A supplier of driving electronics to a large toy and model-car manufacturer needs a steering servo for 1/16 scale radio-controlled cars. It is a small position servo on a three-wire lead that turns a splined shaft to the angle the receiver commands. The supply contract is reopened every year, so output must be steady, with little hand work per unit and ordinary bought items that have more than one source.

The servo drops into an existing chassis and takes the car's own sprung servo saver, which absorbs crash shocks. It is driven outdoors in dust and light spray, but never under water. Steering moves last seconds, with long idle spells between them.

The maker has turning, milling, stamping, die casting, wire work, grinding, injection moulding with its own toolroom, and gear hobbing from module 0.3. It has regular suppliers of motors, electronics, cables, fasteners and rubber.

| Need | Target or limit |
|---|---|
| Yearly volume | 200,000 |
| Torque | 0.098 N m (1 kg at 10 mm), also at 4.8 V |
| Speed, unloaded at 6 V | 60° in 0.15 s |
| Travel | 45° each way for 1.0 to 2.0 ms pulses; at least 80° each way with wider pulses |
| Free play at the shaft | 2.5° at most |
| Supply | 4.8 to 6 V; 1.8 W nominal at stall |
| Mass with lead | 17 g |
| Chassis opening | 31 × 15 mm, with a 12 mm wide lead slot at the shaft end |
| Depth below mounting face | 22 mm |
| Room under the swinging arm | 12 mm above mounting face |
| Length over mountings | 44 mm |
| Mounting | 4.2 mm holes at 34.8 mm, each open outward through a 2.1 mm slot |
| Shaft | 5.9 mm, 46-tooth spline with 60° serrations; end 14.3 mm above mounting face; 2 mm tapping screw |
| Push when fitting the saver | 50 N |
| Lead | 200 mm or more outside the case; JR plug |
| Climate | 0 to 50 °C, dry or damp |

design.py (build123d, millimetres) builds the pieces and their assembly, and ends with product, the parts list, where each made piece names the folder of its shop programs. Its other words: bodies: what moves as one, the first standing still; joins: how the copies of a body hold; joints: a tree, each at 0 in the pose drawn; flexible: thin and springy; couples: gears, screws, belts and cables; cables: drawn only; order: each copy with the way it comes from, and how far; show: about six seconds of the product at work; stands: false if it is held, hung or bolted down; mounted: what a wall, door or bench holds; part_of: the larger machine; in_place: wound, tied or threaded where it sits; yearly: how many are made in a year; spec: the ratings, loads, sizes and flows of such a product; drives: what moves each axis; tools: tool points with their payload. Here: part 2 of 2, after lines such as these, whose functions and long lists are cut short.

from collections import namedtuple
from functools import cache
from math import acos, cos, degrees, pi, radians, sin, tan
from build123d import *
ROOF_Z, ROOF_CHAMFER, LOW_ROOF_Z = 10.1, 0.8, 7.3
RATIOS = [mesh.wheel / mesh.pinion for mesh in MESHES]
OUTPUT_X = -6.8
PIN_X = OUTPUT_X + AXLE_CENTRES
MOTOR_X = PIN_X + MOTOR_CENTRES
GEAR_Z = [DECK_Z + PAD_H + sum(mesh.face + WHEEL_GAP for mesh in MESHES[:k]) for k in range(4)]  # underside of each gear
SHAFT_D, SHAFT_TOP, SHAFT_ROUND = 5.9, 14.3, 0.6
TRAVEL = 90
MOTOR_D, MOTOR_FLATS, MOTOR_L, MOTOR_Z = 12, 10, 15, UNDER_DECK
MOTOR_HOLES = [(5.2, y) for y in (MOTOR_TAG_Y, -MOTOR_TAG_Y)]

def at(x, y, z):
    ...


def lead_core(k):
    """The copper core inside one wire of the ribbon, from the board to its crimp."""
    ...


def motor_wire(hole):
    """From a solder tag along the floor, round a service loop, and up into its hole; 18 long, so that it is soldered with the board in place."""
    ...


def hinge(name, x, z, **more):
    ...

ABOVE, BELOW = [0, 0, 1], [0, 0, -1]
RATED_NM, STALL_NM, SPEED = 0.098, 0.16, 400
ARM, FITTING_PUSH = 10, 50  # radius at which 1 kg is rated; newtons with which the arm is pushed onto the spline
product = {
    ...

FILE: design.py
    # The range of the output is the controller's; its lug meets the ends of the track at HARD_STOP
    "joints": [
        hinge("output", OUTPUT_X, ROOF_Z, range=[-TRAVEL, TRAVEL]),
        hinge("third gear", PIN_X, GEAR_Z[2]),
        hinge("second gear", OUTPUT_X, GEAR_Z[1]),
        hinge("first gear", PIN_X, GEAR_Z[0]),
        hinge("rotor", MOTOR_X, MOTOR_Z),
    ],
    "couples": [
        {"follows": "third gear", "drive": "output", "ratio": -RATIOS[3], "between": ["Third gear-1", "Output gear-1"]},
        {"follows": "second gear", "drive": "third gear", "ratio": -RATIOS[2], "between": ["Second gear-1", "Third gear-1"]},
        {"follows": "first gear", "drive": "second gear", "ratio": -RATIOS[1], "between": ["First gear-1", "Second gear-1"]},
        {"follows": "rotor", "drive": "first gear", "ratio": -RATIOS[0], "between": ["Motor pinion-1", "First gear-1"]},
    ],
    "drives": [{"joint": "output", "by": ["Motor-1", "Motor rotor-1"], "rated": RATED_NM, "peak": STALL_NM, "speed": SPEED, "brake": False}],
    # The tool point is the hole of the arm that the customer fits; 1 kg pulls there along the steering link, not downward
    "tools": [{"on": "Output gear-1", "at": at(OUTPUT_X, -ARM, SHAFT_TOP), "payload_kg": 1}],
    # Supply: 4.8 to 6 V from the receiver, 0.3 A at stall; red and brown wires to J1, pulse on the orange wire to the controller U1.
    # 3.3 V, 5 mA from the regulator U3 feeds U1, the logic of U2 and the potentiometer, whose three pins are soldered into the board at RV1.
    # The bridge U2 (1.8 A) drives the motor through two white wires from J2. There is no brake, fan or stop button.
    # U1 measures the supply through the divider R1, R2, and holds a motor blocked for over a second to a mean of 4.5 V.
    "cables": [*[lead_core(k) for k in (1, 0, -1)], *[motor_wire(hole) for hole in MOTOR_HOLES]],
    "order": [
        {"put": ["Middle case-1"]},
        {"put": ["Gear pin-1"], "from": ABOVE, "travel": 5},
        {"group": "motor", "steps": [{"put": ["Motor-1", "Motor rotor-1"]}, {"put": ["Motor pinion-1"], "from": ABOVE, "travel": 4}]},
        {"put": ["@motor"], "from": BELOW, "travel": 18},
        {"put": ["Potentiometer-1", "Potentiometer shaft-1"], "from": BELOW, "travel": 23},
        {"put": ["First gear-1"], "from": ABOVE, "travel": 12},
        {"put": ["Second gear-1"], "from": ABOVE, "travel": 12},
        {"put": ["Third gear-1"], "from": ABOVE, "travel": 9},
        # an anvil between the hooks backs the potentiometer while the output gear is pressed onto its shaft
        {"put": ["Output gear-1"], "from": ABOVE, "travel": 7},
        {"put": ["Grease-1"], "in_place": "poured"},
        {"put": ["Top case-1"], "from": ABOVE, "travel": 16},
        # the board slides over the potentiometer's pins; these and the motor's tags are then soldered from the open end
        {"put": ["Control board-1"], "from": BELOW, "travel": 11},
        {"put": ["Brown wire-1", "Red wire-1", "Orange wire-1", "Plug housing-1", "Plug contact-1", "Plug contact-2", "Plug contact-3"], "from": BELOW, "travel": 10},
        {"put": ["Bottom cover-1"], "from": BELOW, "travel": 9},
        {"put": [f"Case screw-{n}" for n in (1, 2, 3, 4)], "from": BELOW, "travel": 25},
        {"put": ["Sealant-1"], "in_place": "poured"},
    ],
    "show": [
        {"move": {"output": 45}, "seconds": 0.8}, {"move": {"output": -45}, "seconds": 1.0},
        {"move": {"output": TRAVEL}, "seconds": 1.4}, {"move": {"output": -TRAVEL}, "seconds": 1.8},
        {"move": {"output": 0}, "seconds": 1.0},
    ],
    "stands": False,
    "mounted": ["Top case-1"],
    "part_of": "radio-controlled model car",
    "spec": {"grams": 17, "volts": 6, "watts": 1.8, "loads": [
        {"joint": "output", "newton_metres": RATED_NM},
        {"on": "Output gear-1", "newtons": 1000 * RATED_NM / ARM, "way": [1, 0, 0], "at": at(OUTPUT_X, 0, SHAFT_TOP)},
        {"on": "Output gear-1", "newtons": FITTING_PUSH, "way": BELOW, "at": at(OUTPUT_X, 0, SHAFT_TOP)},
    ]},
}
